To the design team: kick-off for a closed-loop stepper motor with a power-off brake.

We will sell it online to small machine builders who drive ball screws, belts and index tables. They buy a few at a time and fit them without help. They need an axis that notices lost steps and does not drop a vertical load when the power fails.

Plan for 20,000 a year at a factory cost near €95, for a shop price of about €290.

Fixed interfaces:
- Machine: 60 mm square face, four M4 screws on a 50 mm square, reached from behind; pilot 36 h7, 1.5 mm high; shaft 10 h7, 24 mm long, with a flat 20 mm long and 0.5 mm deep.
- Our mains driver: two phases of 0.74 A, chopped from rectified mains, 200 full steps a turn, half current at standstill. Its feedback input can be set up for a digital or an analogue sensor. It gives 24 V ±5%, at most 0.3 A, to release the brake.
- Extension leads: 10-way and 2-way plugs, 4.2 mm pitch.

Targets:
- Holding torque 1.2 N m; speed up to 4,000 r/min.
- 90 N sideways at the shaft's tip and 30 N along it (a hanging 3 kg).
- Without power it holds 0.6 N m, and the load settles by no more than 1.5 degrees.
- At most 110 mm behind the mounting face, and inside the 60 mm square, except that the cables may leave one side, through entries that reach up to 50 mm from the axis. At most 1.5 kg.
- IP65, except at the mounting face and plugs. Class B insulation. Storage down to -20 °C. All touchable metal earthed.

Returns will decide our margin. Buyers lift motors by their cables and ruin the cables first, so a cable must bear the motor's weight and be replaceable without opening the motor itself. The boxed motor must survive a 1 m drop.

The designer's answer:

**Where the loads go**

I start at the shaft, because the machine fixes its end. Two 10 x 26 x 8 ball bearings sit with their centres 38 mm apart, and the tip is 29.5 mm ahead of the front one. With 90 N at the tip, the front bearing takes 90 x 67.5 / 38 = 160 N and the rear one 70 N. A bearing of this size is rated at about 4.6 kN, so (4600 / 160)³ million turns at 4,000 r/min is roughly 99,000 hours from the side load alone; preload and thrust shorten that, but leave tens of thousands. The shaft bends most at the front bearing: 90 x 29.5 = 2,655 N mm on 10 mm diameter gives 27 MPa. Type 303 bears some 240 in endless bending, so even with a notch strength is no issue. Keeping the rotor centred is.

The thrust of 30 N must not lift the rear bearing off its shoulder. A wave washer ahead of the front bearing, squeezed 0.4 mm at 130 N/mm, pushes with 52 N. A shim picked at assembly makes up for the tolerances of stack and bearings.

**Torque inside 60 mm**

Two hundred steps a turn point to a hybrid motor: 50 rotor teeth and two phases give 360 / (4 x 50) = 1.8 degrees. At 4,000 r/min the teeth pass at 67 x 50 = 3.3 kHz, so solid iron is out and I use 0.35 mm electrical steel.

I could put the stator in a tube. A 2 mm wall would cut the yoke behind the slots from 4.35 to 2.35 mm, just where the flux returns. So the stack is itself part of the body: 80 sheets, 28 mm long, painted outside and clamped between two castings. Its corner recesses let a key reach the M4 screws.

Eight poles carry about 100 turns of 0.25 mm wire each. Four coils in series make 11.9 ohms, so both phases together lose 2 x 0.74² x 11.9 = 13 W. The rotor has two cores of 32 sheets, half a tooth pitch apart, with a neodymium ring between them. I estimate 1.27 N m of holding torque, but only with an air gap of 0.05 mm.

That gap decides how the body is built. Both brackets centre directly in the stator's honed bore. At the tightest bore the gap is 0.047 mm. Against it stand, at their limits, 0.010 of spigot play, 0.012 of seat position, 0.011 between bearing and seat and 0.012 inside the bearing, 0.045 in all. That leaves 0.002 for runout, bending, heat and the bearings' give. Spigot and bearing seat are therefore turned in one chucking.

The cores press onto the shaft up to a collar, so the magnet bears no force. The shaft is stainless 303, which is hardly magnetic; ordinary steel would short the magnet from one core to the other.

**Sensor before brake**

An optical encoder would work with the driver, but it puts electronics beside hot windings and a friction brake, and it is a costly bought part. A variable-reluctance resolver is stamped sheets, coils on moulded bobbins and a passive board. It suits the cost aim and uses the same process as the motor. I give it 50 teeth as well, so one sensor cycle matches one motor cycle. Its stator turns through 7.2 degrees, one full cycle, to set electrical zero.

Behind the brake it would sit about 25 mm further out, located through two more joints. I put it right behind the rear bearing, centred in the same casting, where its 0.125 mm gap is easier to keep. The brake comes last, on an adapter and under a cover.

**A brake that 6 W can lift**

With one friction face at a poor friction of 0.18 and a mean radius of 16.4 mm, 0.6 N m needs 0.6 / (0.18 x 0.0164) = 203 N of spring. A disc gripped on both faces needs half. Six springs of about 19 N give 113 N, so the brake holds 2 x 0.18 x 113 x 0.0164 = 0.67 N m when new and 1.1 at a friction of 0.3.

The coil has 1,900 turns and 96 ohms: 0.25 A at 24 V. At 115 °C and 22.8 V that falls to about 330 ampere-turns, which I estimate will still lift the armature across 0.26 mm. Three ground spacers set the gap: 6.25 - 2.9 - 3.2 = 0.15 mm, and about 0.12 once plated and screwed down. They also guide the armature and keep it on the cup before mounting.

The disc floats on a square hub with 0.06 mm of play. With the armature's play on its spacers, that is 0.85 degrees of backlash.

**Making 20,000 a year**

Front bracket, middle housing, adapter and cover could be milled from bar, but much of each would become chips. Die-cast A380 serves the cost aim. It asks for draft, 1 degree outside and at least 1.5 inside, and 0.5 mm of stock on machined faces.

Sheets are stamped in progressive dies that press pegs of one sheet into pits of the next, so whole stacks leave the die. Insulators and bobbins are moulded in PA6-GF30, outlets and cable clamps in PBT-GF30, boots in soft plastic. The shaft, field cup and spacers are turned and ground. Armature and reaction plate are blanked and ground. The friction disc is hot-pressed and its square hole broached. The hub is a slice of square bar. Gaskets are cut from NBR sheet, bushes moulded in NBR. Brake springs are coiled, and both ring boards are routed from FR4. Bearings, magnet, O-rings, screws and connectors are bought.

**Cables that buyers pull**

Each cable enters through a moulded outlet held by two M2 screws. A rubber bush seals it, and behind the bush a horseshoe clamp bites the jacket and is welded in, to keep pull off the cores. The cores end in small keyed plugs at windows in the castings. To change a cable, one takes off its outlet, pulls the plugs and, on the motor cable, undoes the earth lug. The new cable comes with its own outlet, since the clamp is welded in. Soft boots cover the outer plugs.

The earth core goes to its own M4 screw on bare metal. Spring pins and the pegs earth the stack, and the tie screws, with toothed washers on bare seats, earth the front bracket.

**Assembly and service**

Screws running the whole length would be fewer, but opening the cover would then release the stator and its air gap. Four M3 x 50 tie screws hold only housing, stack and front bracket; adapter and cover have their own.

The stator goes onto the front bracket, then the rotor, the housing and the tie screws, and only then is the rotor magnetised. Resolver, hub, adapter, reaction plate, disc, the brake built on the bench and the cover follow, then the outlets. The brake can be reached by taking off its cable outlet and plug, then the cover.

**Against the brief**

The model does not yet have the changes that this list asks for before release. For one, it still has the 28 mm stack with its short rotor cores.

- Machine and plug interfaces: met. Holes 4.5 mm on a 50 mm square; pilot 35.975 to 36, 1.5 high; shaft 9.985 to 10, 24 long, flat 20 x 0.5; 10-way and 2-way plugs at 4.2 mm.
- Noticing lost steps: not shown. A slip is a whole sensor cycle, so the driver must count cycles and also feed the resolver 5 V AC; check both on it.
- Holding torque 1.2 N m: missed when warm, by estimate, and to be tested. The 1.27 falls to about 1.21 at the largest air gap, and a hot magnet takes off more: at about 0.1% a degree, 20 degrees leave 1.21 x 0.98 = 1.19. Half current leaves about 0.6, hardly above the 0.59 of 3 kg on a 20 mm radius. Before release, stack and rotor cores must be made longer; by how much has to be worked out together with the magnet, and it adds length, mass and cost.
- 4,000 r/min: bearings suit it, with a limit near 30,000; torque there is to be tested.
- 90 N and 30 N: met for shaft stress, bearing life and preload; rotor clearance is likely missed at the limits, which leave only 0.002 mm, as the front bearing alone yields by an estimated 0.005. Before release, spigots and seats must be held closer or the gap widened, and the clearance tested.
- Brake 0.6 N m: 0.67 new and 0.63 after 0.18 mm of wear, at the low friction assumed, which leaves 5% for the springs' tolerance; to be tested. It is a holding brake with 0.10 to 0.18 mm of wear before a hot coil may fail to lift it.
- Settling 1.5 degrees: to be tested, and likely missed unless the driver switches off in the right order. Play takes 0.85 when new. If the phases went dead together with the 24 V, the load would also fall while the springs close the brake: 3 kg on a 20 mm radius falls through the other 1.5 - 0.85 = 0.65 in 7 ms, and a brake of this size usually needs longer. So the driver must cut the 24 V first, at a stop as in a power failure, and hold the phase current until the brake has closed, which leaves only the 0.85 of play. That time, and whether the driver's stored charge outlasts it, have to be measured. The brief does not say that the driver switches in this order, so that has to be checked on the driver, and changed there if need be.
- Brake current: met at 20 °C, 25.2 / 96 = 0.26 A of 0.3 at the highest voltage. At 0 °C it is 0.285, so the coil's tolerance must be set to suit.
- Length: met, 99.5 mm, which leaves 110 - 99.5 = 10.5 mm for the longer stack. Cable side: met, 43.6 of 50 mm from the axis to the end of the bush. The rest stays within 60 mm square. Sheets and castings a full 60 mm wide would reach past it by 0.03 mm of paint a side and by their own tolerances, so they are 59.7 mm wide. That leaves 0.15 - 0.03 = 0.12 mm a side, to which the castings must be held.
- Mass: estimated at 1.2 to 1.3 kg, within 1.5; to be weighed with the longer stack.
- IP65: to be tested. O-rings are squeezed 25% and gaskets 20%. There is no shaft seal, so the mounting joint must keep water out.
- Class B: phase wire, slot film and potting are; the resolver's and the brake's wire must still be specified; temperature rise to be tested.
- -20 °C: the 0.02 mm press fits of the motor's and the resolver's rotor cores lose up to about 0.003; to be tested at the loosest fit.
- Earthing: path provided for housing, stack and front bracket. Adapter and cover still need toothed washers on bare seats; bond to be tested on every casting and on the shaft, which is earthed only through its bearings.
- Cable replacement: met. Hanging by the cable: to be tested.
- 1 m drop: to be tested in the box, which is not designed yet. The washer goes flat after 0.3 mm, before the rotor can cross the 0.7 mm to the front spigot.
- Cost: not costed; to be added up against the €95, longer stack included. Die castings, stamped stacks and the resolver serve it.

design.py (build123d, millimetres) builds the pieces and their assembly, and ends with product, the parts list, where each made piece names the folder of its shop programs. Its other words: bodies: what moves as one, the first standing still; joins: how the copies of a body hold; joints: a tree, each at 0 in the pose drawn; after: joints that move first; flexible: thin and springy; stops: copies that meet at the end of a range; springs: their two ends; cables: drawn only; order: each copy with the way it comes from, and how far; show: about six seconds of the product at work; in_place: wound, tied or threaded where it sits; yearly: how many are made in a year; spec: the ratings, loads, sizes and flows of such a product; drives: what moves each axis; tools: tool points with their payload; tolerances: datums, sizes and fits that matter, by piece. Part 1 of 2:

FILE: design.py
"""60 mm closed-loop hybrid stepper motor with resolver and power-off brake, standing on its cover."""

from math import comb, cos, pi, radians, sin, sqrt, tan
from types import SimpleNamespace

from build123d import *


# ---- Body
FRAME = 59.7  # leaves 0.03 a side for paint and 0.12 for tolerances inside the 60 mm square
LOBE = 41  # width of a side between the corner recesses
LOBE_R, RECESS_R = 2, 4.5
LOBE_STEP, LOBE_STEP_L = 0.6, 7  # under the flange, the ends of each side fall back
COVER_EDGE_R = 1
COVER_H, ADAPTER_H, HOUSING_H, FRONT_H = 35, 6, 20, 10.5
FLANGE_T, FLANGE_R = 7, 4
MOUNT_SQUARE, MOUNT_HOLE = 50, 4.5  # 60 mm stepper flange, for M4
PILOT_D, PILOT_H, PILOT_BAND = 35.99, 1.5, [-0.015, 0.01]  # 36 h7
SCREW_ALONG, SCREW_OUT = 17, 26  # one screw in each lobe
TIE_POCKET_H, TIE_POCKET_R = 3.2, 3.3
TIE_SEAT_D, TIE_SEAT_H = 6.3, 0.2  # spot-faced and left bare, so that the tie screws earth the front bracket
COVER_POCKET_H, COVER_POCKET_R = 18.5, 3.8
DRAFT, CORE_DRAFT = 1, 2  # die castings, outside and inside
STOCK, SIDE_STOCK = 0.5, 0.3  # on the castings' machined faces and diameters
CAST_R = 0.8  # in cored corners
LEAD_IN = 0.3
FIT = 0.02  # comes off a spigot
CLEARANCE = {2: 2.3, 2.5: 2.9, 3: 3.4}
PITCH = {2: 0.4, 2.5: 0.45, 3: 0.5, 4: 0.7}
TIE_SCREW_L = 50
PAN_SCREWS = {"Cover screw": (3, 22), "Resolver screw": (2, 8)}  # lengths
OUTLET_SCREW, OUTLET_SCREW_L, EARTH_SCREW, EARTH_SCREW_L = 2, 12, 4, 8
WASHERS = {2: (5, 0.3), 3: (6, 0.4), 4: (7, 1)}  # captive on the outlet, tie and earth screws: diameter and thickness
CAP_SCREWS = {"Adapter screw": 8, "Brake screw": 30}  # M2.5

# ---- Motor
SHEET = 0.35
ROTOR_TEETH, POLES = 50, 8
TOOTH_SHARE = 0.42  # tooth width over pitch
SHOE_SLOPE = 30
MOTOR = SimpleNamespace(sheets=80, bore=36, gap=0.05, teeth=6, tooth_h=0.7, rotor_tooth_h=1.1, pole=7, shoe=19.5, back=25.5,
                        guard=19.7, film=0.1, apart=0.6, coil_in=20.55, coil_out=23.45, build=3.4, collar=5.3, board_t=1, board_in=19.5, board_out=25.3,
                        pad_r=22, pad_side=6.3, rotor_bore=12.5, press=0.02, align_circle=24, align_hole=3)
CORE_SHEETS = 32
INTERLOCK_D, INTERLOCK_H = 1.5, 0.2  # half-sheared pegs, which the die presses into the pits of the next sheet
INTERLOCK_ALONG, INTERLOCK_OUT, PEG_ROOM = 12.5, 27.5, 1.2  # in the stator's lobes; the front bracket is spotted for the last sheet's pegs
MAGNET_D, MAGNET_BORE, MAGNET_T, GLUE_LINE = 33, 15, 2, 0.05
DOWEL_D, DOWEL_L, DOWEL_DEPTH, DOWEL_WALL, DOWEL_SLIT = 3, 8, 5, 0.6, 0.4  # spring pins, which bite in bracket and stack and so earth the stack
SPIGOT_H = 3 * SHEET  # both brackets centre in the stator's bore
WINDING_ROOM_R, FRONT_ROOM_H, REAR_ROOM_H = 26, 7.5, 11.5
CORING_R = 23.1  # of the ring groove that thins the housing's wall
BEARING_BORE, BEARING_D, BEARING_W, INNER_RING_D, SHIELD_D = 10, 26, 8, 15.1, 20.1
BALL_CIRCLE, BALL_D = 18, 4.76
BEARING_SEAT_D, BEARING_SINK = 26.01, 1  # 26 H6; a bearing lies so far behind the stack's end
SPIGOT_BAND, SEAT_BAND, SEAT_POSITION = [0, 0.016], [-0.01, 0.003], 0.012  # they keep the rotor in the middle of its air gap
SHAFT_HOLE_D, SHOULDER_HOLE_D = 11, 23  # the resolver's rotor passes through the rear shoulder
SHIM_T = 0.3  # picked in tenths from 0.1 to 1 to suit the stack and both bearings, so that the wave washer has its room
WAVES, WAVE_ROOM, WAVE_SQUEEZE, WAVE_T, WAVE_D, WAVE_BORE = 4, 0.6, 0.4, 0.3, 25.6, 21  # 130 N/mm; lies flat before the rotor can touch a spigot
CORD, GROOVE_W, GROOVE_H = 1, 1.5, 0.75  # O-rings, squeezed by a quarter
BODY_RING, ADAPTER_RING = 54, 51

# ---- Insulators and boards
LINER, LINER_PLAY, END_PLATE, MOULD_DRAFT = 0.82, 0.02, 1, 0.5
RIB_W, RIB_IN = 1.6, 1.9
POST_D, POST_HOLE, POST_HEAD_D, POST_HEAD_H = 1.3, 1.4, 2.2, 0.5
POST_ANGLES = (22.5, 112.5, 247.5, 337.5)
COIL_PAD_HOLE, TAIL_HOLE, TAIL_D = 0.4, 0.5, 0.4
TAB_R = 0.8

# ---- Keyed side-entry sockets that face the outlets, and their plugs; mouth and tails are measured from the axis
PHASE_SOCKET = SimpleNamespace(ways=("A+", "A-", "B-", "B+"), pitch=2, w=9.6, h=3.5, deep=5.9, mouth=24.9, tails=22.7)
SENSOR_SOCKET = SimpleNamespace(ways=("EXC-", "EXC+", "SIN", "COS"), pitch=1.2, w=6, h=2.8, deep=4.4, mouth=23.4, tails=20)
BRAKE_SOCKET = SimpleNamespace(ways=("24V", "0V"), pitch=2, w=5.6, h=3.5, deep=5.9, mouth=24.8)
SOCKET_WALL, SOCKET_BACK, SOCKET_KEY, PLUG_OUT = 0.5, 1.5, 1.2, 2

# ---- Resolver
RESOLVER = SimpleNamespace(sheets=14, bore=22.25, gap=0.125, teeth=5, tooth_h=0.6, rotor_tooth_h=0.7, pole=3, shoe=12, back=17.5,
                           guard=12, film=0, apart=0.2, coil_in=13.6, coil_out=15.9, build=1.7, collar=3, board_t=0.8, board_in=11.8, board_out=17.5,
                           pad_r=15, pad_side=1, rotor_bore=9, press=0.02, align_circle=15, align_hole=2)
RESOLVER_D, RESOLVER_SEAT_D = 43.95, 44
RESOLVER_LEDGE = 15.8  # behind the stack
RESOLVER_ROOM_R, RESOLVER_ROOM_H = 18, 4.8
RESOLVER_SCREW_R, RESOLVER_SCREW_ANGLES, ZERO_ADJUST = 19.9, (90, 270), 360 / ROTOR_TEETH
REAR_SPIGOT_D, REAR_SPIGOT_H = 48, 1.5
TAB_SLOT_IN, TAB_SLOT_OUT, TAB_SLOT_W = 15.5, 24.6, 10  # the board's tab and socket go in along it, and swing in it

# ---- Adapter and brake
ADAPTER_ROOM_R, ADAPTER_FLOOR = 23.5, -0.4
ADAPTER_BOSS_D, ADAPTER_BOSS_H, ADAPTER_HOLE_D = 51.6, 2.5, 25
ADAPTER_CBORE_D, ADAPTER_CBORE_H = 5, 2.7
BRAKE_PILOT_D, BRAKE_PILOT_H = 28, 1
BRAKE_BOSS_D, BRAKE_BOSS_TOP = 5.5, 3
COVER_ROOM_R, COVER_FLOOR, COVER_CORE_DRAFT = 26, 2, 1.7
BRAKE_D, BRAKE_BORE, BRAKE_CIRCLE_R = 48, 8, 21.25
PLATE_T, DISC_T, ARMATURE_T, BRAKE_GAP, CUP_H = 1.9, 3.2, 2.9, 0.15, 16.8  # the armature's nickel and the screws' pull close the gap to 0.12
DISC_BAND, GROUND_BAND = 0.02, 0.01  # each way, on the faced disc and on the ground spacers and armature, which set the gap
PLATE_BORE = BRAKE_PILOT_D + 0.1
POLE_RECESS = 0.06  # the inner pole keeps this residual gap, so that remanence holds under a fifth of the springs' force
# At 115 C and 22.8 V the coil gives 330 ampere-turns, and lifts the armature across a gap of 0.26
COIL_IN_R, COIL_OUT_R, COIL_GROOVE_H, BRAKE_COIL_H, POTTING_H = 10.5, 18.5, 13.8, 12.9, 0.7
BRAKE_STEP = 24  # degrees between the socket, springs, spacers and screws on the outer pole
SPRING_D, SPRING_WIRE, SPRING_COILS, SPRING_FREE = 3.4, 0.6, 11, 13.6  # six of 19 N
SPRING_POCKET_D, SPRING_POCKET_H = 3.7, 10
BRAKE_SPACER_D, SPACER_HEAD_D, WEAR_ROOM = 4, 5, 0.3  # the heads keep the armature on the cup until the brake is mounted
SPACER_PIN_D, SPACER_PRESS, SPACER_FOOT_L, SPACER_PILOT_L, SPACER_HOLE_H = 2.5, 0.02, 4, 3, 5
PLATE_PILOT_HOLE = SPACER_PIN_D + 0.2
SPACER_NOTCH_W, SCREW_NOTCH_W, SOCKET_NOTCH_W, NOTCH_R, SOCKET_SEAT_H = 4.1, 3.2, 7.2, 1.5, 1
DISC_D, LINING_IN_D, DISC_RELIEF = 36.6, 29, 0.2  # rated 0.6 N m; it holds 1.1 at a friction of 0.3, and 0.67 at 0.18
DISC_PLAY, DISC_HOLE_R = 0.06, 0.8  # with the armature's notches, 0.85 degrees of backlash
HUB_BAR, HUB_BAR_R, HUB_FLATS, HUB_R, HUB_DRIVE_L = 14, 0.5, 13.8, 1, 3.3
HUB_L, HUB_BORE, HUB_CLEAR, HUB_EDGE = 6, 7, 0.4, 0.4
SET_SCREW_L, SET_SCREW_Z, SET_SCREW_ANGLES = 4, 2.5, (0, 90)

# ---- Shaft
SHAFT_D, SHAFT_OUT, SHAFT_BAND = 9.99, 24, [-0.005, 0.01]  # 10 h7
FLAT_L, FLAT_DEPTH = 20, 0.5
JOURNAL_D, RELIEVED_D = 10.004, 9.8  # 10 k5, in bearings of C3 clearance
COLLAR_D, COLLAR_L = MAGNET_BORE - 0.2, MAGNET_T + 2 * GLUE_LINE  # both cores are pressed up to it, and the magnet bears no force
HUB_FLAT_L, HUB_FLAT_R = 5.2, 2.7

# ---- Outlets, cables and boots
PAD_X, GASKET_T, GASKET_SQUEEZED = 29.4, 1.5, 1.2
OUTLET_W, OUTLET_H, OUTLET_R, OUTLET_EDGE_R = 26, 10, 1.5, 0.8
OUTLET_SCREW_X, OUTLET_RECESS_R, OUTLET_RECESS_H, RECESS_WALL = 10, 2.7, 2.5, 1.1
FOOT_W, FOOT_NOTCH_W, OUTLET_BOSS_W = 3.9, 4.3, 6.6  # the screws clamp on two feet, which set the gasket's squeeze
MOTOR_OUTLET = SimpleNamespace(z=52, cable=8, collar=10.5, below=9.5, above=19, sealed=8.5, screw_y=2.5, shelf=-1.3, wall=1.5, flange=(12, 13.4))
BRAKE_OUTLET = SimpleNamespace(z=27, cable=6, collar=9, below=6, above=6, sealed=6, screw_y=0, shelf=-6, wall=1.3, flange=(11.4, 8.9))
NOSE_FROM, NOSE_H = 6.5, 5
COLLAR_H = 3
BUSH_FLANGE_R, BUSH_SQUEEZE, BUSH_SHOULDER = 2.5, 0.3, 0.5  # the clamp squeezes the flange against the outlet's wall
BUSH_OVER, BUSH_UNDER = 0.3, 0.2  # against hole and jacket: the neck is squeezed by 20 to 25%
CLAMP_T, CLAMP_PLAY, CLAMP_BORE, CLAMP_THROAT = 2, 0.1, 0.88, 0.75  # bore and throat are shares of the jacket's diameter
GASKET_WEB = 2.2
MOTOR_WINDOW = SimpleNamespace(w=9.2, h=10.8, r=2)
BRAKE_WINDOW = SimpleNamespace(w=6.4, h=4, r=1.5)
WINDOW_DEPTH = 5.6
EARTH_Y, EARTH_Z, EARTH_BOSS_TOP, EARTH_BOSS_Y = -7.7, 47.8, 50.8, (-11.5, 7)
LUG_D, LUG_T, LUG_L, LUG_BARREL, LUG_BARREL_L, LUG_TURN = 7, 0.8, 8.5, 2.8, 4, 8
BOOT_W, BOOT_T, BOOT_R, BOOT_WALL = 26, 17.5, 3, 1.1
BOOT_BODY, BOOT_TAPER, BOOT_NECK, BOOT_BORE, BOOT_DRAFT = 42, 23, 22, 8.2, 0.6
BOOT_CURVE = ((0, 0), (0.25, 0.2), (0.5, 0.5), (0.75, 0.8), (1, 1))  # how far along the taper, and how far closed
PLUG_PITCH, PLUG_BODY, PLUG_NOSE, PLUG_T, PLUG_SINK = 4.2, 11.2, 8.4, 9.6, 20  # Mini-Fit Jr. 5557

# ---- Heights that follow
STACK_H = MOTOR.sheets * SHEET
CORE_H = CORE_SHEETS * SHEET
RESOLVER_H = RESOLVER.sheets * SHEET
Z_ADAPTER = COVER_H
Z_HOUSING = Z_ADAPTER + ADAPTER_H
Z_STACK = Z_HOUSING + HOUSING_H
Z_MIDDLE = Z_STACK + STACK_H / 2
Z_FRONT = Z_STACK + STACK_H
Z_FACE = Z_FRONT + FRONT_H
Z_TIP = Z_FACE + SHAFT_OUT
Z_REAR_BEARING = Z_STACK - BEARING_SINK - BEARING_W
Z_FRONT_BEARING = Z_FRONT + BEARING_SINK
Z_REAR_CORE = Z_MIDDLE - COLLAR_L / 2 - CORE_H
Z_FRONT_CORE = Z_MIDDLE + COLLAR_L / 2
Z_LEDGE = Z_STACK - RESOLVER_LEDGE
Z_RESOLVER = Z_LEDGE - RESOLVER_H
Z_BOARD = Z_STACK - MOTOR.collar - MOTOR.board_t
Z_RESOLVER_BOARD = Z_LEDGE + RESOLVER.collar
Z_PLATE = Z_ADAPTER - ADAPTER_BOSS_H - PLATE_T
Z_DISC = Z_PLATE - DISC_T
Z_ARMATURE = Z_DISC - ARMATURE_T
Z_POLE_FACE = Z_ARMATURE - BRAKE_GAP
Z_CUP = Z_POLE_FACE - CUP_H
Z_HUB = Z_DISC + HUB_CLEAR
Z_PHASE_SOCKET = Z_BOARD - PHASE_SOCKET.h / 2
Z_SENSOR_SOCKET = Z_RESOLVER_BOARD - SENSOR_SOCKET.h / 2
Z_BRAKE_SOCKET = Z_POLE_FACE - SOCKET_SEAT_H + BRAKE_SOCKET.h / 2
Z_WINDOW = Z_LEDGE - 0.3 + MOTOR_WINDOW.h / 2
FRONT_SEAT_H = BEARING_SINK + BEARING_W + SHIM_T + WAVE_ROOM
BRAKE_SPACER_L = Z_PLATE - Z_POLE_FACE
SPRING_FITTED = SPRING_POCKET_H + BRAKE_GAP
HUB_TURNED = sqrt(2) * (HUB_BAR - 2 * HUB_BAR_R) + 2 * HUB_BAR_R + 0.2  # just clear of the bar's corners
BUSH_FLANGE_T = OUTLET_RECESS_H + BUSH_SQUEEZE
SOCKET_SEAT_W = BRAKE_SOCKET.w + 0.1
SHELF_X = OUTLET_SCREW_X - OUTLET_RECESS_R - RECESS_WALL
COIL_MID_R = (COIL_IN_R + COIL_OUT_R) / 2
BOOT_L = BOOT_BODY + BOOT_TAPER + BOOT_NECK
ON_FLOOR = (Align.CENTER, Align.CENTER, Align.MIN)


def turn(x, y, angle):
    a = radians(angle)
    return x * cos(a) - y * sin(a), x * sin(a) + y * cos(a)


def lean(height, angle):
    return height * tan(radians(angle))


QUARTERS = (0, 90, 180, 270)
POLE_ANGLES = [k * 360 / POLES for k in range(POLES)]
SLOT_ANGLE = 180 / POLES
TIE_SCREWS = [turn(-SCREW_ALONG, -SCREW_OUT, a) for a in QUARTERS]
ADAPTER_SCREWS = [turn(SCREW_ALONG, -SCREW_OUT, a) for a in QUARTERS]
DOWEL_AT = ADAPTER_SCREWS[0]
RESOLVER_SCREWS = [turn(RESOLVER_SCREW_R, 0, a) for a in RESOLVER_SCREW_ANGLES]
STATOR_INTERLOCKS = [turn(INTERLOCK_ALONG, -INTERLOCK_OUT, a) for a in QUARTERS]
RESOLVER_INTERLOCKS = [turn(RESOLVER_SCREW_R, 0, a + 45) for a in QUARTERS]
THIRDS = (60, 180, 300)
SPACER_ANGLES, MOUNT_ANGLES = ([a + steps * BRAKE_STEP for a in THIRDS] for steps in (2, 3))
BRAKE_SPACERS = [turn(BRAKE_CIRCLE_R, 0, a) for a in SPACER_ANGLES]
BRAKE_MOUNTS = [turn(BRAKE_CIRCLE_R, 0, a) for a in MOUNT_ANGLES]
BRAKE_SPRINGS = [turn(BRAKE_CIRCLE_R, 0, a + side * BRAKE_STEP) for a in THIRDS for side in (-1, 1)]
TIE_TAP, ADAPTER_TAP, OUTLET_TAP, EARTH_TAP = 6.2, 5.6, 3.6, 7.3  # depths of blind threads


def way_places(socket):
    """The y of each contact of a socket."""
    return {name: ((len(socket.ways) - 1) / 2 - k) * socket.pitch for k, name in enumerate(socket.ways)}


def socket_pads(socket):
    return {name: (-socket.tails, y) for name, y in way_places(socket).items()}


def coil_pads(core):
    """Where the start and the finish of each coil pass through its board."""
    return [[turn(core.pad_r, side * core.pad_side, a) for side in (-1, 1)] for a in POLE_ANGLES]


def posts(core):
    return [turn(core.back - RIB_IN, 0, a) for a in POST_ANGLES]


# ---- Sketches and cutters that several pieces share
def half_section(points):
    """A profile to revolve about z: corners (r, z), or (r, z, radius) where rounded."""
    with BuildSketch() as profile:
        Polygon(*[p[:2] for p in points], align=None)
        for r, z, radius in (p for p in points if len(p) == 3):
            fillet(profile.vertices().sort_by_distance((r, z, 0))[0], radius)
    return Plane.XZ * profile.sketch


def ring_section(inner_r, outer_r, z0, z1, edge=0):
    """The section of a ring, its four edges broken by edge."""
    if not edge:
        return half_section([(inner_r, z0), (outer_r, z0), (outer_r, z1), (inner_r, z1)])
    return half_section([(inner_r + edge, z0), (outer_r - edge, z0), (outer_r, z0 + edge), (outer_r, z1 - edge),
                         (outer_r - edge, z1), (inner_r + edge, z1), (inner_r, z1 - edge), (inner_r, z0 + edge)])


def groove_section(ring_bore, z0):
    middle = (ring_bore + CORD) / 2
    return ring_section(middle - GROOVE_W / 2, middle + GROOVE_W / 2, z0, z0 + GROOVE_H)


def blind_hole(d, depth, drill, beyond):
    """A tapped or reamed hole down from z = 0; its drill runs on beyond it and ends in a 118 degree point."""
    end = -depth - beyond
    with BuildPart() as hole:
        revolve(half_section([(0, 0), (d / 2, 0), (d / 2, -depth), (drill / 2, -depth), (drill / 2, end), (0, end - lean(drill / 2, 31))]), Axis.Z)
    return hole.part


def tapped_hole(d, depth):
    return blind_hole(d, depth, d - PITCH[d], 1.6 * PITCH[d])


def dowel_hole():
    with BuildPart() as hole:
        revolve(half_section([(0, 0), (DOWEL_D / 2, 0), (DOWEL_D / 2, -DOWEL_DEPTH), (0, -DOWEL_DEPTH - lean(DOWEL_D / 2, 31))]), Axis.Z)
    return hole.part


def body_outline(z=0, grow=0):
    """The square with its four corner recesses, which let a key reach the mounting screws."""
    with BuildSketch() as outline:
        Rectangle(FRAME + 2 * grow, LOBE + 2 * grow)
        Rectangle(LOBE + 2 * grow, FRAME + 2 * grow)
        fillet(outline.vertices().group_by(lambda v: round(abs(v.X) + abs(v.Y), 3))[0], RECESS_R - grow)
        fillet(outline.vertices().group_by(lambda v: round(abs(v.X) + abs(v.Y), 3))[-1], LOBE_R + grow)
    return Pos(0, 0, z) * outline.sketch


def screw_pockets(z, radius):
    """The four lobes that are cut back for screw heads."""
    size = 12
    with BuildSketch(Plane.XY.offset(z)) as pockets:
        for a in QUARTERS:
            with Locations(turn(radius - SCREW_ALONG - size / 2, radius - SCREW_OUT - size / 2, a)):
                RectangleRounded(size, size, radius)
    return pockets.sketch


def side_plane(x, z):
    """A face on the outlet side: its x runs toward the viewer, its y up, its z away from the motor."""
    return Plane(origin=(-x, 0, z), x_dir=(0, -1, 0), z_dir=(-1, 0, 0))


def outlet_screws(outlet):
    return [(side * OUTLET_SCREW_X, outlet.screw_y) for side in (-1, 1)]


def outlet_taps(outlet, z):
    """Blind, since they lie outside the gasket; z is the cable's height on the piece."""
    hole = tapped_hole(OUTLET_SCREW, OUTLET_TAP)
    return [Location(side_plane(PAD_X, z)) * Pos(x, y) * hole for x, y in outlet_screws(outlet)]


# ---- Front bracket: z = 0 is the face on the stator
def neck_outline():
    """The body's outline just under the flange."""
    grow = -lean(FLANGE_T, DRAFT)
    out, straight, outline = FRAME / 2 + grow, LOBE / 2 - LOBE_STEP_L, body_outline(0, grow)
    side = [(-LOBE / 2, LOBE_STEP - out), (-straight, -out), (straight, -out), (LOBE / 2, LOBE_STEP - out)]
    with BuildSketch() as neck:
        Polygon(*[turn(x, y, a) for a in QUARTERS for x, y in side], align=None)
        add(outline, mode=Mode.INTERSECT)
    return Pos(0, 0, FRONT_H - FLANGE_T) * neck.sketch


def front_casting():
    top, boss_r, seat_r = FRONT_H + STOCK, MOTOR.bore / 2 + SIDE_STOCK, BEARING_D / 2 - SIDE_STOCK
    tip, pilot_top, seat_end = -SPIGOT_H - STOCK, top + PILOT_H, FRONT_SEAT_H - STOCK
    grow = lean(STOCK, DRAFT)
    with BuildPart() as casting:
        with BuildSketch(Plane.XY.offset(top)):
            RectangleRounded(FRAME + 2 * grow, FRAME + 2 * grow, FLANGE_R)
        extrude(amount=-FLANGE_T - STOCK, taper=DRAFT)
        extrude(neck_outline(), amount=FLANGE_T - FRONT_H - STOCK, taper=DRAFT)
        revolve(half_section([(0, tip), (boss_r, tip), (boss_r + lean(-STOCK - tip, CORE_DRAFT), -STOCK), (boss_r, top),
                              (PILOT_D / 2 + STOCK, top), (PILOT_D / 2 + SIDE_STOCK, pilot_top), (0, pilot_top)]), Axis.Z)
        # room for the coil ends
        revolve(half_section([(boss_r, tip), (WINDING_ROOM_R - lean(tip, CORE_DRAFT), tip),
                              (WINDING_ROOM_R - lean(FRONT_ROOM_H, CORE_DRAFT), FRONT_ROOM_H, 1.2),
                              (boss_r + lean(FRONT_ROOM_H - tip, CORE_DRAFT), FRONT_ROOM_H, 1.2)]), Axis.Z, mode=Mode.SUBTRACT)
        # cored bearing seat and shaft hole
        revolve(half_section([(0, tip), (seat_r, tip), (seat_r - lean(seat_end - tip, CORE_DRAFT), seat_end, CAST_R),
                              (SHAFT_HOLE_D / 2 - SIDE_STOCK, seat_end), (SHAFT_HOLE_D / 2 - 2 * SIDE_STOCK, pilot_top), (0, pilot_top)]), Axis.Z, mode=Mode.SUBTRACT)
    return casting.part


def bracket_face(way):
    """What the lathe takes off a bracket's stator side; way is 1 if the stator lies above."""
    spigot = (MOTOR.bore - FIT) / 2
    return half_section([(r, way * z) for r, z in [(0, SPIGOT_H), (spigot - LEAD_IN, SPIGOT_H), (spigot, SPIGOT_H - LEAD_IN),
                                                   (spigot, 0), (FRAME, 0), (FRAME, 3), (0, 3)]])


def bearing_seat(way, depth, hole_d):
    seat = BEARING_SEAT_D / 2
    return half_section([(r, way * z) for r, z in [(0, SPIGOT_H), (seat + LEAD_IN, SPIGOT_H), (seat, SPIGOT_H - LEAD_IN), (seat, -depth),
                                                   (hole_d / 2, -depth), (hole_d / 2, -depth - 5), (0, -depth - 5)]])


def make_front_bracket():
    pilot, top = PILOT_D / 2, FRONT_H + PILOT_H
    with BuildPart() as bracket:
        add(front_casting())
        revolve(bracket_face(-1), Axis.Z, mode=Mode.SUBTRACT)
        revolve(bearing_seat(-1, FRONT_SEAT_H, SHAFT_HOLE_D), Axis.Z, mode=Mode.SUBTRACT)
        revolve(half_section([(0, top), (pilot - LEAD_IN, top), (pilot, top - LEAD_IN), (pilot, FRONT_H), (FRAME, FRONT_H),
                              (FRAME, top + 2), (0, top + 2)]), Axis.Z, mode=Mode.SUBTRACT)
        revolve(groove_section(BODY_RING, 0), Axis.Z, mode=Mode.SUBTRACT)
        with Locations((0, 0, FRONT_H)), GridLocations(MOUNT_SQUARE, MOUNT_SQUARE, 2, 2):
            Hole(MOUNT_HOLE / 2)
        with Locations(*STATOR_INTERLOCKS):
            Cone(PEG_ROOM, 0, PEG_ROOM, align=ON_FLOOR, mode=Mode.SUBTRACT)
        tapped, drilled = tapped_hole(3, TIE_TAP), dowel_hole()
        with Locations(*TIE_SCREWS):
            add(tapped, rotation=(180, 0, 0), mode=Mode.SUBTRACT)
        with Locations(DOWEL_AT):
            add(drilled, rotation=(180, 0, 0), mode=Mode.SUBTRACT)
    return bracket.part


# ---- Middle housing: z = 0 is the face on the stator
def winding_room():
    # room for the coil ends and the board, with a boss for the earth screw and a bay for the phase socket
    boss_r, tip, floor, foot = MOTOR.bore / 2 + SIDE_STOCK, SPIGOT_H + STOCK, -REAR_ROOM_H, 3.5 - REAR_ROOM_H
    (left, right), top, slant = EARTH_BOSS_Y, EARTH_BOSS_TOP - Z_STACK, 0.5
    with BuildPart() as room:
        revolve(half_section([(boss_r, tip), (WINDING_ROOM_R + lean(tip, CORE_DRAFT), tip),
                              (WINDING_ROOM_R - lean(RESOLVER_LEDGE, CORE_DRAFT), -RESOLVER_LEDGE, CAST_R),
                              (CORING_R + 0.3, -RESOLVER_LEDGE, CAST_R), (CORING_R, floor, CAST_R), (boss_r + 3.2, floor, 1),
                              (boss_r + lean(tip - foot, CORE_DRAFT), foot, 1)]), Axis.Z)
        with BuildSketch(Plane.YZ) as boss:
            Polygon((left - slant, -RESOLVER_LEDGE - 1), (right + slant, -RESOLVER_LEDGE - 1), (right, top), (left, top), align=None)
            fillet(boss.vertices().group_by(Axis.Y)[-1], 1)
        extrude(amount=-FRAME, mode=Mode.SUBTRACT)
        with BuildSketch(Plane.XY.offset(top)), Locations((PHASE_SOCKET.deep - PHASE_SOCKET.mouth + 0.2, 0)):
            RectangleRounded(4, PHASE_SOCKET.w + 1.2, CAST_R, align=(Align.MAX, Align.CENTER))
        extrude(amount=3.5, taper=-CORE_DRAFT)
    return room.part


def tab_slot():
    # the way in for the resolver board's tab and socket
    end = -HOUSING_H - REAR_SPIGOT_H - STOCK
    with BuildPart() as slot:
        with BuildSketch(Plane.XY.offset(end)), Locations((-TAB_SLOT_IN, 0)):
            RectangleRounded(TAB_SLOT_OUT - TAB_SLOT_IN, TAB_SLOT_W, 1.2, align=(Align.MAX, Align.CENTER))
        extrude(amount=EARTH_BOSS_TOP - Z_STACK - end, taper=CORE_DRAFT)
    return slot.part


def housing_casting():
    boss_r, seat_r, sensor_r = MOTOR.bore / 2 + SIDE_STOCK, BEARING_D / 2 - SIDE_STOCK, RESOLVER_SEAT_D / 2 - SIDE_STOCK
    tip, rear, shoulder = SPIGOT_H + STOCK, -HOUSING_H - STOCK, STOCK - BEARING_SINK - BEARING_W
    end, ledge, ceiling = rear - REAR_SPIGOT_H, -RESOLVER_LEDGE - STOCK, RESOLVER_ROOM_H - RESOLVER_LEDGE
    room, slot = winding_room(), tab_slot()
    with BuildPart() as casting:
        extrude(body_outline(STOCK, lean(STOCK, DRAFT)), amount=rear - STOCK, taper=DRAFT)
        revolve(half_section([(0, tip), (boss_r, tip), (boss_r + lean(SPIGOT_H, CORE_DRAFT), STOCK), (REAR_SPIGOT_D / 2 + STOCK, rear),
                              (REAR_SPIGOT_D / 2 + SIDE_STOCK, end), (0, end)]), Axis.Z)
        extrude(screw_pockets(TIE_POCKET_H - HOUSING_H, TIE_POCKET_R), amount=-TIE_POCKET_H - STOCK, taper=-CORE_DRAFT, mode=Mode.SUBTRACT)
        add(room, mode=Mode.SUBTRACT)
        # cored bearing seat and resolver pocket
        revolve(half_section([(0, tip), (seat_r, tip), (seat_r - lean(tip - shoulder, CORE_DRAFT), shoulder, CAST_R),
                              (SHOULDER_HOLE_D / 2 - SIDE_STOCK, shoulder), (SHOULDER_HOLE_D / 2 - 2 * SIDE_STOCK, ceiling),
                              (RESOLVER_ROOM_R - 0.1, ceiling, CAST_R), (RESOLVER_ROOM_R + 0.2, ledge),
                              (sensor_r - SIDE_STOCK, ledge, CAST_R), (sensor_r, end), (0, end)]), Axis.Z, mode=Mode.SUBTRACT)
        add(slot, mode=Mode.SUBTRACT)
    return casting.part


def make_middle_housing():
    rear, end = -HOUSING_H, -HOUSING_H - REAR_SPIGOT_H
    seat, spigot = RESOLVER_SEAT_D / 2, (REAR_SPIGOT_D - FIT) / 2
    pad = side_plane(PAD_X, -Z_STACK)
    with BuildPart() as housing:
        add(housing_casting())
        revolve(bracket_face(1), Axis.Z, mode=Mode.SUBTRACT)
        revolve(bearing_seat(1, BEARING_SINK + BEARING_W, SHOULDER_HOLE_D), Axis.Z, mode=Mode.SUBTRACT)
        revolve(half_section([(0, -RESOLVER_LEDGE), (seat, -RESOLVER_LEDGE), (seat, end + LEAD_IN), (seat + LEAD_IN, end), (spigot - LEAD_IN, end),
                              (spigot, end + LEAD_IN), (spigot, rear), (FRAME, rear), (FRAME, end - 2), (0, end - 2)]), Axis.Z, mode=Mode.SUBTRACT)
        revolve(groove_section(BODY_RING, -GROOVE_H), Axis.Z, mode=Mode.SUBTRACT)
        with Locations(*TIE_SCREWS):
            Hole(CLEARANCE[3] / 2)
        with BuildSketch(Plane.XY.offset(rear + TIE_POCKET_H)), Locations(*TIE_SCREWS):
            Circle(TIE_SEAT_D / 2)
        extrude(amount=TIE_SEAT_H, mode=Mode.SUBTRACT)
        with BuildSketch(Plane.XY.offset(-RESOLVER_LEDGE)), Locations(*RESOLVER_SCREWS):
            Circle(2 / 2)
        extrude(amount=RESOLVER_LEDGE - REAR_ROOM_H + 3, mode=Mode.SUBTRACT)
        for_adapter, for_earth, drilled = tapped_hole(2.5, ADAPTER_TAP), tapped_hole(EARTH_SCREW, EARTH_TAP), dowel_hole()
        with Locations(*[(x, y, rear) for x, y in ADAPTER_SCREWS]):
            add(for_adapter, rotation=(180, 0, 0), mode=Mode.SUBTRACT)
        with Locations(DOWEL_AT):
            add(drilled, mode=Mode.SUBTRACT)
        # flat for the outlet, left bare, with the plugs' window and three tapped holes
        with BuildSketch(pad), Locations((0, Z_STACK - HOUSING_H / 2)):
            Rectangle(FRAME, HOUSING_H + 2)
        extrude(amount=1, mode=Mode.SUBTRACT)
        with BuildSketch(pad), Locations((0, Z_WINDOW)):
            RectangleRounded(MOTOR_WINDOW.w, MOTOR_WINDOW.h, MOTOR_WINDOW.r)
        extrude(amount=-WINDOW_DEPTH, mode=Mode.SUBTRACT)
        add(outlet_taps(MOTOR_OUTLET, MOTOR_OUTLET.z - Z_STACK), mode=Mode.SUBTRACT)
        add(Location(pad) * Pos(-EARTH_Y, EARTH_Z) * for_earth, mode=Mode.SUBTRACT)
    return housing.part


# ---- Brake adapter: z = 0 is the face on the cover
def adapter_casting():
    top, face = ADAPTER_H + STOCK, -ADAPTER_BOSS_H - STOCK
    boss_r, pilot_r, hole_r = ADAPTER_BOSS_D / 2 + SIDE_STOCK, BRAKE_PILOT_D / 2 + SIDE_STOCK, ADAPTER_HOLE_D / 2 - SIDE_STOCK
    end = face - BRAKE_PILOT_H
    with BuildPart() as casting:
        extrude(body_outline(top, lean(STOCK, DRAFT)), amount=-top - STOCK, taper=DRAFT)
        revolve(half_section([(0, -STOCK), (boss_r + 0.2, -STOCK), (boss_r, face), (pilot_r + 0.2, face), (pilot_r, end), (0, end)]), Axis.Z)
        # room for the resolver's coils
        revolve(half_section([(0, top), (ADAPTER_ROOM_R + 0.2, top), (ADAPTER_ROOM_R - 0.1, ADAPTER_FLOOR), (hole_r, ADAPTER_FLOOR),
                              (hole_r - SIDE_STOCK, end), (0, end)]), Axis.Z, mode=Mode.SUBTRACT)
        # bosses for the brake's screws, tied to the wall
        with BuildSketch(Plane.XY.offset(BRAKE_BOSS_TOP)):
            for a in MOUNT_ANGLES:
                with Locations(turn(BRAKE_CIRCLE_R + 1.5, 0, a)):
                    SlotCenterToCenter(3, BRAKE_BOSS_D, rotation=a)
        extrude(amount=ADAPTER_FLOOR - BRAKE_BOSS_TOP, taper=-3)
        floor = casting.faces().filter_by(Plane.XY).sort_by_distance((0, 0, ADAPTER_FLOOR))[0]
        fillet(floor.outer_wire().edges(), CAST_R)
    return casting.part


def make_brake_adapter():
    bore, boss, pilot, hole = REAR_SPIGOT_D / 2, ADAPTER_BOSS_D / 2, BRAKE_PILOT_D / 2, ADAPTER_HOLE_D / 2
    top, seat_end, face, end = ADAPTER_H, ADAPTER_H - REAR_SPIGOT_H - 0.5, -ADAPTER_BOSS_H, -ADAPTER_BOSS_H - BRAKE_PILOT_H
    with BuildPart() as adapter:
        add(adapter_casting())
        revolve(half_section([(0, seat_end), (bore, seat_end), (bore, top - LEAD_IN), (bore + LEAD_IN, top), (FRAME, top), (FRAME, top + 2),
                              (0, top + 2)]), Axis.Z, mode=Mode.SUBTRACT)
        revolve(half_section([(0, 1), (hole, 1), (hole, end), (pilot - LEAD_IN, end), (pilot, end + LEAD_IN), (pilot, face), (boss - LEAD_IN, face),
                              (boss, face + LEAD_IN), (boss, 0), (FRAME, 0), (FRAME, end - 2), (0, end - 2)]), Axis.Z, mode=Mode.SUBTRACT)
        revolve(groove_section(ADAPTER_RING, top - GROOVE_H), Axis.Z, mode=Mode.SUBTRACT)
        with Locations(*TIE_SCREWS):
            Hole(3 / 2)
        with Locations(*BRAKE_MOUNTS):
            Hole(2.5 / 2)
        with Locations(*[Pos(x, y) * Rot(180, 0, 0) for x, y in ADAPTER_SCREWS]):
            CounterBoreHole(CLEARANCE[2.5] / 2, ADAPTER_CBORE_D / 2, ADAPTER_CBORE_H)
        # holes for the spacers' pilots, which clock the brake
        with Locations(*BRAKE_SPACERS):
            Hole(CLEARANCE[2.5] / 2)
    return adapter.part


# ---- Rear cover: z = 0 is its back
def cover_casting():
    top = COVER_H + STOCK
    with BuildPart() as casting:
        extrude(body_outline(top, lean(STOCK, DRAFT)), amount=-top, taper=DRAFT)
        extrude(screw_pockets(COVER_POCKET_H, COVER_POCKET_R), amount=-COVER_POCKET_H, taper=-1.5, mode=Mode.SUBTRACT)
        fillet(casting.edges().group_by(Axis.Z)[0], COVER_EDGE_R)
        revolve(half_section([(0, COVER_FLOOR), (COVER_ROOM_R - lean(COVER_H - COVER_FLOOR, COVER_CORE_DRAFT), COVER_FLOOR, 1.5),
                              (COVER_ROOM_R + lean(STOCK, COVER_CORE_DRAFT), top), (0, top)]), Axis.Z, mode=Mode.SUBTRACT)
    return casting.part


COVER_PAD_FROM = BRAKE_OUTLET.z - BRAKE_OUTLET.below - 0.5


def make_rear_cover():
    pad = side_plane(PAD_X, BRAKE_OUTLET.z)
    with BuildPart() as cover:
        add(cover_casting())
        split(bisect_by=Plane.XY.offset(COVER_H), keep=Keep.BOTTOM)
        revolve(groove_section(BODY_RING, COVER_H - GROOVE_H), Axis.Z, mode=Mode.SUBTRACT)
        with Locations(*TIE_SCREWS):
            Hole(CLEARANCE[3] / 2)
        # flat for the outlet, with the plug's window and two tapped holes
        with BuildSketch(pad), Locations((0, COVER_PAD_FROM - BRAKE_OUTLET.z)):
            Rectangle(FRAME, COVER_H, align=(Align.CENTER, Align.MIN))
        extrude(amount=1, mode=Mode.SUBTRACT)
        with BuildSketch(pad), Locations((0, Z_BRAKE_SOCKET - BRAKE_OUTLET.z)):
            RectangleRounded(BRAKE_WINDOW.w, BRAKE_WINDOW.h, BRAKE_WINDOW.r)
        extrude(amount=-WINDOW_DEPTH, mode=Mode.SUBTRACT)
        add(outlet_taps(BRAKE_OUTLET, BRAKE_OUTLET.z), mode=Mode.SUBTRACT)
    return cover.part


# ---- Laminations of the motor and the resolver: z = 0 is the side with the pits
def slot_corners(core, inset=0):
    """Where a pole's side meets its shoe and the yoke, measured along and across that pole."""
    side = core.pole / 2 + inset
    neck = (core.shoe + inset - side * sin(radians(SHOE_SLOPE))) / cos(radians(SHOE_SLOPE))
    return (neck, side), (sqrt((core.back - inset) ** 2 - side ** 2), side)


def slot_outline(core, inset=0, rib=False):
    """The winding slot that lies along x, shrunk by inset."""
    (nx, ny), (rx, ry) = (turn(*p, -SLOT_ANGLE) for p in slot_corners(core, inset))
    apex = (core.shoe + inset) / cos(radians(SHOE_SLOPE - SLOT_ANGLE))
    with BuildSketch() as slot:
        with BuildLine():
            Polyline((rx, -ry), (nx, -ny), (apex, 0), (nx, ny), (rx, ry))
            ThreePointArc((rx, ry), (core.back - inset, 0), (rx, -ry))
        make_face()
        if rib:
            with Locations((core.back, 0)):
                SlotCenterToCenter(2 * RIB_IN, RIB_W, mode=Mode.SUBTRACT)
    return slot.sketch


def slot_opening(core):
    """Width of the gap between two pole shoes, through which the winding needle passes."""
    return core.bore * sin(radians(SLOT_ANGLE - (core.teeth - 1 + TOOTH_SHARE) * 180 / ROTOR_TEETH))


def tooth_gap(d):
    return (1 - TOOTH_SHARE) * pi * d / ROTOR_TEETH


def winding_slots(core):
    slot = slot_outline(core)
    with BuildSketch() as slots:
        with PolarLocations(0, POLES, SLOT_ANGLE):
            add(slot)
    return slots.sketch


def toothed_bore(core, stock=0):
    """The bore, with the gaps between the teeth and between the shoes."""
    gap, pitch = tooth_gap(core.bore), 360 / ROTOR_TEETH
    with BuildSketch() as bore:
        Circle(core.bore / 2 - stock)
        with Locations(*[Rot(0, 0, a + (k - (core.teeth - 2) / 2) * pitch) for a in POLE_ANGLES for k in range(core.teeth - 1)]):
            with Locations((core.bore / 2, 0)):
                Rectangle(2 * core.tooth_h, gap)
        with PolarLocations(core.bore / 2, POLES, SLOT_ANGLE):
            Rectangle(4, slot_opening(core))
    return bore.sketch


def interlocked(flat, places):
    """A sheet with a peg above and a pit below at each place."""
    with BuildPart() as sheet:
        extrude(flat, amount=SHEET)
        with Locations(*[(x, y, SHEET) for x, y in places]):
            Cylinder(INTERLOCK_D / 2, INTERLOCK_H, align=ON_FLOOR)
        with Locations(*places):
            Cylinder(INTERLOCK_D / 2, INTERLOCK_H, align=ON_FLOOR, mode=Mode.SUBTRACT)
    return sheet.part


def make_stator_lamination():
    outline, slots, bore = body_outline(), winding_slots(MOTOR), toothed_bore(MOTOR)
    with BuildSketch() as flat:
        add(outline)
        add([slots, bore], mode=Mode.SUBTRACT)
        with Locations(*TIE_SCREWS):
            Circle(CLEARANCE[3] / 2, mode=Mode.SUBTRACT)
        with Locations(*ADAPTER_SCREWS):
            Circle(DOWEL_D / 2, mode=Mode.SUBTRACT)
    return interlocked(flat.sketch, STATOR_INTERLOCKS)


def zero_slots():
    """Curved screw slots, in which the resolver's stator is turned to electrical zero."""
    with BuildSketch() as slots:
        for a in RESOLVER_SCREW_ANGLES:
            with BuildLine(mode=Mode.PRIVATE) as middle:
                CenterArc((0, 0), RESOLVER_SCREW_R, a - ZERO_ADJUST / 2, ZERO_ADJUST)
            SlotArc(middle.wire(), CLEARANCE[2])
    return slots.sketch


def make_resolver_stator_lamination():
    openings = [winding_slots(RESOLVER), toothed_bore(RESOLVER), zero_slots()]
    with BuildSketch() as flat:
        Circle(RESOLVER_D / 2)
        add(openings, mode=Mode.SUBTRACT)
    return interlocked(flat.sketch, RESOLVER_INTERLOCKS)


def rotor_d(core):
    return core.bore - 2 * core.gap


def rotor_outline(core, stock=0):
    gap = tooth_gap(rotor_d(core))
    with BuildSketch() as outline:
        Circle(rotor_d(core) / 2 + stock)
        with PolarLocations(rotor_d(core) / 2, ROTOR_TEETH, 180 / ROTOR_TEETH):
            SlotOverall(2 * core.rotor_tooth_h, gap, mode=Mode.SUBTRACT)
    return outline.sketch


def align_holes(core):
    """Pins in the press's anvil and ram enter these from each core's outer end, and set the motor's cores half a pitch apart."""
    return [(side * core.align_circle / 2, 0) for side in (-1, 1)]


def rotor_interlocks(core):
    return [turn(core.align_circle / 2, 0, a + 45) for a in QUARTERS]


def rotor_sheet(core):
    outline = rotor_outline(core)
    with BuildSketch() as flat:
        add(outline)
        Circle(core.rotor_bore / 2, mode=Mode.SUBTRACT)
        with Locations(*align_holes(core)):
            Circle(core.align_hole / 2, mode=Mode.SUBTRACT)
    return interlocked(flat.sketch, rotor_interlocks(core))


def make_rotor_lamination():
    return rotor_sheet(MOTOR)


def make_resolver_rotor_lamination():
    return rotor_sheet(RESOLVER)


# ---- Insulators: z = 0 lies on the stack's end, the liners reach down into its slots
def liner_length(core):
    """The two liners stay apart even in a stack that is short."""
    return (core.sheets * SHEET - core.apart) / 2


def wire_inset(core):
    """From the iron to the wire, at the stack's end."""
    return core.film + LINER_PLAY + LINER


def slot_mouth(core, wider):
    with BuildSketch() as mouth, Locations((core.shoe, 0)):
        Rectangle(3, slot_opening(core) + wider)
    return mouth.sketch


def make_slot_film():
    """Lines a motor slot from end to end and from lip to lip, so that no iron is bare where the two moulded liners meet."""
    slot, inside, mouth = slot_outline(MOTOR), slot_outline(MOTOR, MOTOR.film), slot_mouth(MOTOR, 0.1)
    with BuildPart() as film:
        with BuildSketch():
            add(slot)
            add([inside, mouth], mode=Mode.SUBTRACT)
        extrude(amount=STACK_H)
    return film.part


def insulator_windows(core):
    """The eight rooms for the wire, each with its slit toward the bore."""
    slot, mouth = slot_outline(core, wire_inset(core) - lean(core.collar, MOULD_DRAFT), rib=True), slot_mouth(core, 0.5)
    with BuildPart() as windows:
        with BuildSketch(Plane.XY.offset(core.collar)), PolarLocations(0, POLES, SLOT_ANGLE):
            add([slot, mouth])
        extrude(amount=-core.collar - liner_length(core), taper=MOULD_DRAFT)
    return windows.part


def insulator(core):
    slant, outer = lean(core.collar, MOULD_DRAFT), core.back + 0.1
    (neck, side), (root, _) = slot_corners(core, wire_inset(core))
    slot, windows = slot_outline(core, core.film + LINER_PLAY), insulator_windows(core)
    with BuildPart() as piece:
        revolve(half_section([(core.guard, 0), (outer, 0), (outer - slant, core.collar), (core.guard + slant, core.collar)]), Axis.Z)
        with BuildSketch(), PolarLocations(0, POLES, SLOT_ANGLE):
            add(slot)
        extrude(amount=-liner_length(core), taper=MOULD_DRAFT)
        add(windows, mode=Mode.SUBTRACT)
        # a channel over each pole for the coil's end
        with BuildSketch(Plane.XY.offset(END_PLATE)), PolarLocations((neck + root) / 2, POLES):
            Rectangle(root - neck - 0.2, 2 * side + 0.4)
        extrude(amount=core.collar - END_PLATE, taper=-MOULD_DRAFT, mode=Mode.SUBTRACT)
    return piece.part


def insulator_with_posts(core, staked=True):
    """Four posts carry the board. Their ends are melted down to heads of the same volume."""
    body = insulator(core)
    with BuildPart() as piece:
        add(body)
        with Locations(*[(x, y, core.collar) for x, y in posts(core)]):
            Cylinder(POST_D / 2, core.board_t + (0 if staked else POST_HEAD_H * (POST_HEAD_D / POST_D) ** 2), align=ON_FLOOR)
            if staked:
                with Locations((0, 0, core.board_t)):
                    Cylinder(POST_HEAD_D / 2, POST_HEAD_H, align=ON_FLOOR)
    return piece.part


def make_front_insulator():
    return insulator(MOTOR)


def make_rear_insulator():
    return insulator_with_posts(MOTOR)


def make_resolver_front_bobbin():
    return insulator_with_posts(RESOLVER)


def make_resolver_rear_bobbin():
    return insulator(RESOLVER)


def coil(core):
    """The winding on the pole that lies along x; z = 0 is the stack's middle."""
    wide = core.pole + 2 * (wire_inset(core) + lean(liner_length(core), MOULD_DRAFT))
    long = core.sheets * SHEET + 2 * END_PLATE
    wall = slot_corners(core, wire_inset(core))[0][0] + 0.1
    with BuildPart() as winding:
        with BuildSketch(Plane.YZ.offset(core.coil_in)):
            RectangleRounded(wide + 2 * core.build, long + 2 * core.build, core.build)
        extrude(amount=core.coil_out - core.coil_in)
        fillet([e for face in winding.faces().filter_by(Axis.X) for e in face.edges()], 0.38 * core.build)
        Box(FRAME, wide, long, mode=Mode.SUBTRACT)
        # the first layers end at the insulator's wall on the back of the shoe
        with BuildSketch():
            Polygon((wall, -wide / 2), (wall, wide / 2), *[(wall - lean(core.build, SHOE_SLOPE), side * (wide / 2 + core.build)) for side in (1, -1)], align=None)
        extrude(amount=long, both=True, mode=Mode.SUBTRACT)
    return winding.part


def make_phase_coil():
    return coil(MOTOR)


def make_resolver_coil():
    return coil(RESOLVER)


def board_outline(core):
    with BuildSketch() as outline:
        Circle(core.board_out)
        if core is RESOLVER:
            RectangleRounded(SENSOR_SOCKET.mouth, SENSOR_SOCKET.w, TAB_R, align=(Align.MAX, Align.CENTER))
            fillet([v for v in outline.vertices() if -core.board_out < v.X < -core.board_in], 1)
        Circle(core.board_in, mode=Mode.SUBTRACT)
    return outline.sketch


def ring_board(core, socket):
    outline = board_outline(core)
    with BuildPart() as board:
        extrude(outline, amount=core.board_t)
        with Locations(*posts(core)):
            Hole(POST_HOLE / 2)
        with Locations(*[p for pair in coil_pads(core) for p in pair]):
            Hole(COIL_PAD_HOLE / 2)
        with Locations(*socket_pads(socket).values()):
            Hole(TAIL_HOLE / 2)
    return board.part


def make_connection_board():
    return ring_board(MOTOR, PHASE_SOCKET)


def make_resolver_board():
    return ring_board(RESOLVER, SENSOR_SOCKET)


# ---- Rotor
SHAFT_L = Z_TIP - Z_HUB
SHAFT_STEPS = [  # diameter, and where it ends, from the brake's end
    (HUB_BORE - FIT, HUB_L),
    (RESOLVER.rotor_bore + RESOLVER.press, Z_LEDGE - Z_HUB),
    (RELIEVED_D, Z_REAR_BEARING - 0.5 - Z_HUB),
    (JOURNAL_D, Z_REAR_BEARING + BEARING_W - Z_HUB),
    (MOTOR.rotor_bore + MOTOR.press, Z_REAR_CORE + CORE_H - Z_HUB),
    (COLLAR_D, Z_FRONT_CORE - Z_HUB),
    (MOTOR.rotor_bore + MOTOR.press, Z_FRONT_BEARING - Z_HUB),
    (JOURNAL_D, Z_FRONT_BEARING + BEARING_W + 0.5 - Z_HUB),
    (SHAFT_D, SHAFT_L),
]


def shaft_profile():
    """The shaft's outline (r, z), with a lead-in wherever something is pressed on."""
    (hub, z1), (sensor, z2), (relief, z3), (journal, z4), (core, z5), (collar, z6), (_, z7), (_, z8), (output, z9) = ((d / 2, z) for d, z in SHAFT_STEPS)
    return [(hub - LEAD_IN, 0), (hub, LEAD_IN), (hub, z1), (sensor - 0.2, z1), (sensor, z1 + 0.5), (sensor, z2), (relief, z2), (relief, z3 - 0.5),
            (journal, z3), (journal, z4), (core - 0.2, z4), (core, z4 + 0.5), (core, z5), (collar, z5), (collar, z6), (core, z6),
            (core, z7 - 0.5), (core - 0.2, z7), (journal, z7), (journal, z8), (output, z8 + 0.5), (output, z9 - 0.5), (output - 0.5, z9)]

def make_shaft():
    with BuildPart() as shaft:
        revolve(half_section([(0, 0), *shaft_profile(), (0, SHAFT_L)]), Axis.Z)
        with Locations((FLAT_DEPTH - SHAFT_D / 2, 0, SHAFT_L - FLAT_L)):
            Box(2, SHAFT_D, FLAT_L, align=(Align.MAX, Align.CENTER, Align.MIN), mode=Mode.SUBTRACT)
        # flats for the hub's set screws
        with Locations(*[Rot(0, 0, a) for a in SET_SCREW_ANGLES]), Locations((HUB_FLAT_R, 0)):
            Box(2, HUB_BORE, HUB_FLAT_L, align=(Align.MIN, Align.CENTER, Align.MIN), mode=Mode.SUBTRACT)
    return shaft.part


def ring(bore, outside, height, edge=0):
    with BuildPart() as piece:
        revolve(ring_section(bore / 2, outside / 2, 0, height, edge), Axis.Z)
    return piece.part


def make_magnet():
    return ring(MAGNET_BORE, MAGNET_D, MAGNET_T)


def make_inner_ring():
    with BuildPart() as inner:
        revolve(ring_section(BEARING_BORE / 2, INNER_RING_D / 2, 0, BEARING_W, LEAD_IN), Axis.Z)
        with Locations((0, 0, BEARING_W / 2)):
            Torus(BALL_CIRCLE / 2, BALL_D / 2 + 0.02, mode=Mode.SUBTRACT)
    return inner.part


def make_outer_ring():
    """With the balls and shields."""
    with BuildPart() as outer:
        revolve(ring_section(SHIELD_D / 2 - LEAD_IN, BEARING_D / 2, 0, BEARING_W, LEAD_IN), Axis.Z)
        revolve(ring_section(INNER_RING_D / 2 + 0.1, SHIELD_D / 2, LEAD_IN, BEARING_W - LEAD_IN), Axis.Z)
        with Locations((0, 0, BEARING_W / 2)):
            Torus(BALL_CIRCLE / 2, BALL_D / 2)
    return outer.part


def make_shim():
    return ring(WAVE_BORE, WAVE_D + 0.2, SHIM_T)


def make_wave_washer():
    """Drawn free, standing higher than its room."""
    rise = WAVE_ROOM + WAVE_SQUEEZE - WAVE_T
    with BuildPart() as washer:
        rims = [Edge.make_spline([Vector(*turn(d / 2, 0, a), rise * (1 - cos(radians(WAVES * a))) / 2) for a in range(0, 360, 10)], periodic=True)
                for d in (WAVE_BORE, WAVE_D)]
        add(Solid.extrude(Face.make_surface_from_curves(*rims), (0, 0, WAVE_T)))
    return washer.part


# ---- Brake
def make_field_cup():
    """z = 0 is its back."""
    reamed = blind_hole(SPACER_PIN_D, SPACER_HOLE_H, SPACER_PIN_D - 0.2, 0.6)
    with BuildPart() as cup:
        revolve(ring_section(BRAKE_BORE / 2, BRAKE_D / 2, 0, CUP_H, LEAD_IN), Axis.Z)
        revolve(ring_section(COIL_IN_R, COIL_OUT_R, CUP_H - COIL_GROOVE_H, CUP_H), Axis.Z, mode=Mode.SUBTRACT)
        with Locations((0, 0, CUP_H - POLE_RECESS)):
            Cylinder(COIL_MID_R, POLE_RECESS, align=ON_FLOOR, mode=Mode.SUBTRACT)
        with Locations(*BRAKE_MOUNTS):
            Hole(CLEARANCE[2.5] / 2)
        with Locations(*[(x, y, CUP_H) for x, y in BRAKE_SPRINGS]):
            Hole(SPRING_POCKET_D / 2, SPRING_POCKET_H)
        with Locations(*[(x, y, CUP_H) for x, y in BRAKE_SPACERS]):
            add(reamed, mode=Mode.SUBTRACT)
        # seat for the socket, through which the coil's ends reach it
        with Locations((-COIL_MID_R, 0, CUP_H - SOCKET_SEAT_H)):
            Box(BRAKE_D / 2, SOCKET_SEAT_W, SOCKET_SEAT_H, align=(Align.MAX, Align.CENTER, Align.MIN), mode=Mode.SUBTRACT)
    return cup.part


def make_brake_coil():
    return ring(2 * COIL_IN_R + 0.2, 2 * COIL_OUT_R - 0.2, BRAKE_COIL_H, 0.5)


def make_potting():
    return ring(2 * COIL_IN_R, 2 * COIL_OUT_R, POTTING_H)


def make_brake_spring():
    return ring(SPRING_D - 2 * SPRING_WIRE, SPRING_D, SPRING_FITTED)


def make_armature():
    """Three notches ride on the spacers; the others clear the screws and the socket."""
    with BuildPart() as armature:
        with BuildSketch() as outline:
            Circle(BRAKE_D / 2)
            for angles, width in ((SPACER_ANGLES, SPACER_NOTCH_W), (MOUNT_ANGLES, SCREW_NOTCH_W)):
                with Locations(*[Rot(0, 0, a) for a in angles]), Locations((BRAKE_CIRCLE_R + 1.9, 0)):
                    SlotCenterToCenter(4, width, mode=Mode.SUBTRACT)
            with Locations((-COIL_OUT_R, 0)):
                RectangleRounded(BRAKE_D / 2, SOCKET_NOTCH_W, NOTCH_R, align=(Align.MAX, Align.CENTER), mode=Mode.SUBTRACT)
            fillet([v for v in outline.vertices() if abs(v.Y) > 0.1 and Vector(v).length > BRAKE_D / 2 - 0.01], NOTCH_R)
            Circle(BRAKE_BORE / 2, mode=Mode.SUBTRACT)
        extrude(amount=ARMATURE_T)
    return armature.part


def make_reaction_plate():
    with BuildPart() as plate:
        Cylinder(BRAKE_D / 2, PLATE_T, align=ON_FLOOR)
        Hole(PLATE_BORE / 2)
        with Locations(*BRAKE_MOUNTS):
            Hole(CLEARANCE[2.5] / 2)
        with Locations(*BRAKE_SPACERS):
            Hole(PLATE_PILOT_HOLE / 2)
    return plate.part


def spacer_profile():
    """Foot, guide, head and pilot (r, z); z = 0 is the shoulder that stands on the pole face."""
    foot, guide, head, pilot = (SPACER_PIN_D + SPACER_PRESS) / 2, BRAKE_SPACER_D / 2, SPACER_HEAD_D / 2, SPACER_PIN_D / 2
    under_head, tip = BRAKE_GAP + ARMATURE_T + WEAR_ROOM, BRAKE_SPACER_L + SPACER_PILOT_L
    return [(foot - LEAD_IN, -SPACER_FOOT_L), (foot, LEAD_IN - SPACER_FOOT_L), (foot, 0), (guide, 0), (guide, under_head), (head, under_head),
            (head, BRAKE_SPACER_L), (pilot, BRAKE_SPACER_L), (pilot, tip - LEAD_IN), (pilot - LEAD_IN, tip)]


def make_brake_spacer():
    outline = spacer_profile()
    with BuildPart() as spacer:
        revolve(half_section([(0, outline[0][1]), *outline, (0, outline[-1][1])]), Axis.Z)
    return spacer.part


def friction_disc(stock=0):
    """stock lies on both linings and in the square hole until they are finished."""
    hole, mouth = HUB_FLATS + DISC_PLAY - 2 * stock, HUB_FLATS + DISC_PLAY + 2 * LEAD_IN
    with BuildPart() as disc:
        with Locations((0, 0, -stock)):
            Cylinder(DISC_D / 2, DISC_T + 2 * stock, align=ON_FLOOR)
        with Locations((0, 0, 0), (0, 0, DISC_T)):
            Cylinder(LINING_IN_D / 2, 2 * DISC_RELIEF, mode=Mode.SUBTRACT)
        with BuildSketch():
            RectangleRounded(hole, hole, DISC_HOLE_R - stock)
        extrude(amount=DISC_T, mode=Mode.SUBTRACT)
        for z, way in ((DISC_RELIEF, 1), (DISC_T - DISC_RELIEF, -1)):
            with BuildSketch(Plane.XY.offset(z)):
                RectangleRounded(mouth, mouth, DISC_HOLE_R + LEAD_IN)
            extrude(amount=way * (LEAD_IN + stock), taper=45, mode=Mode.SUBTRACT)
    return disc.part


def make_friction_disc():
    return friction_disc()
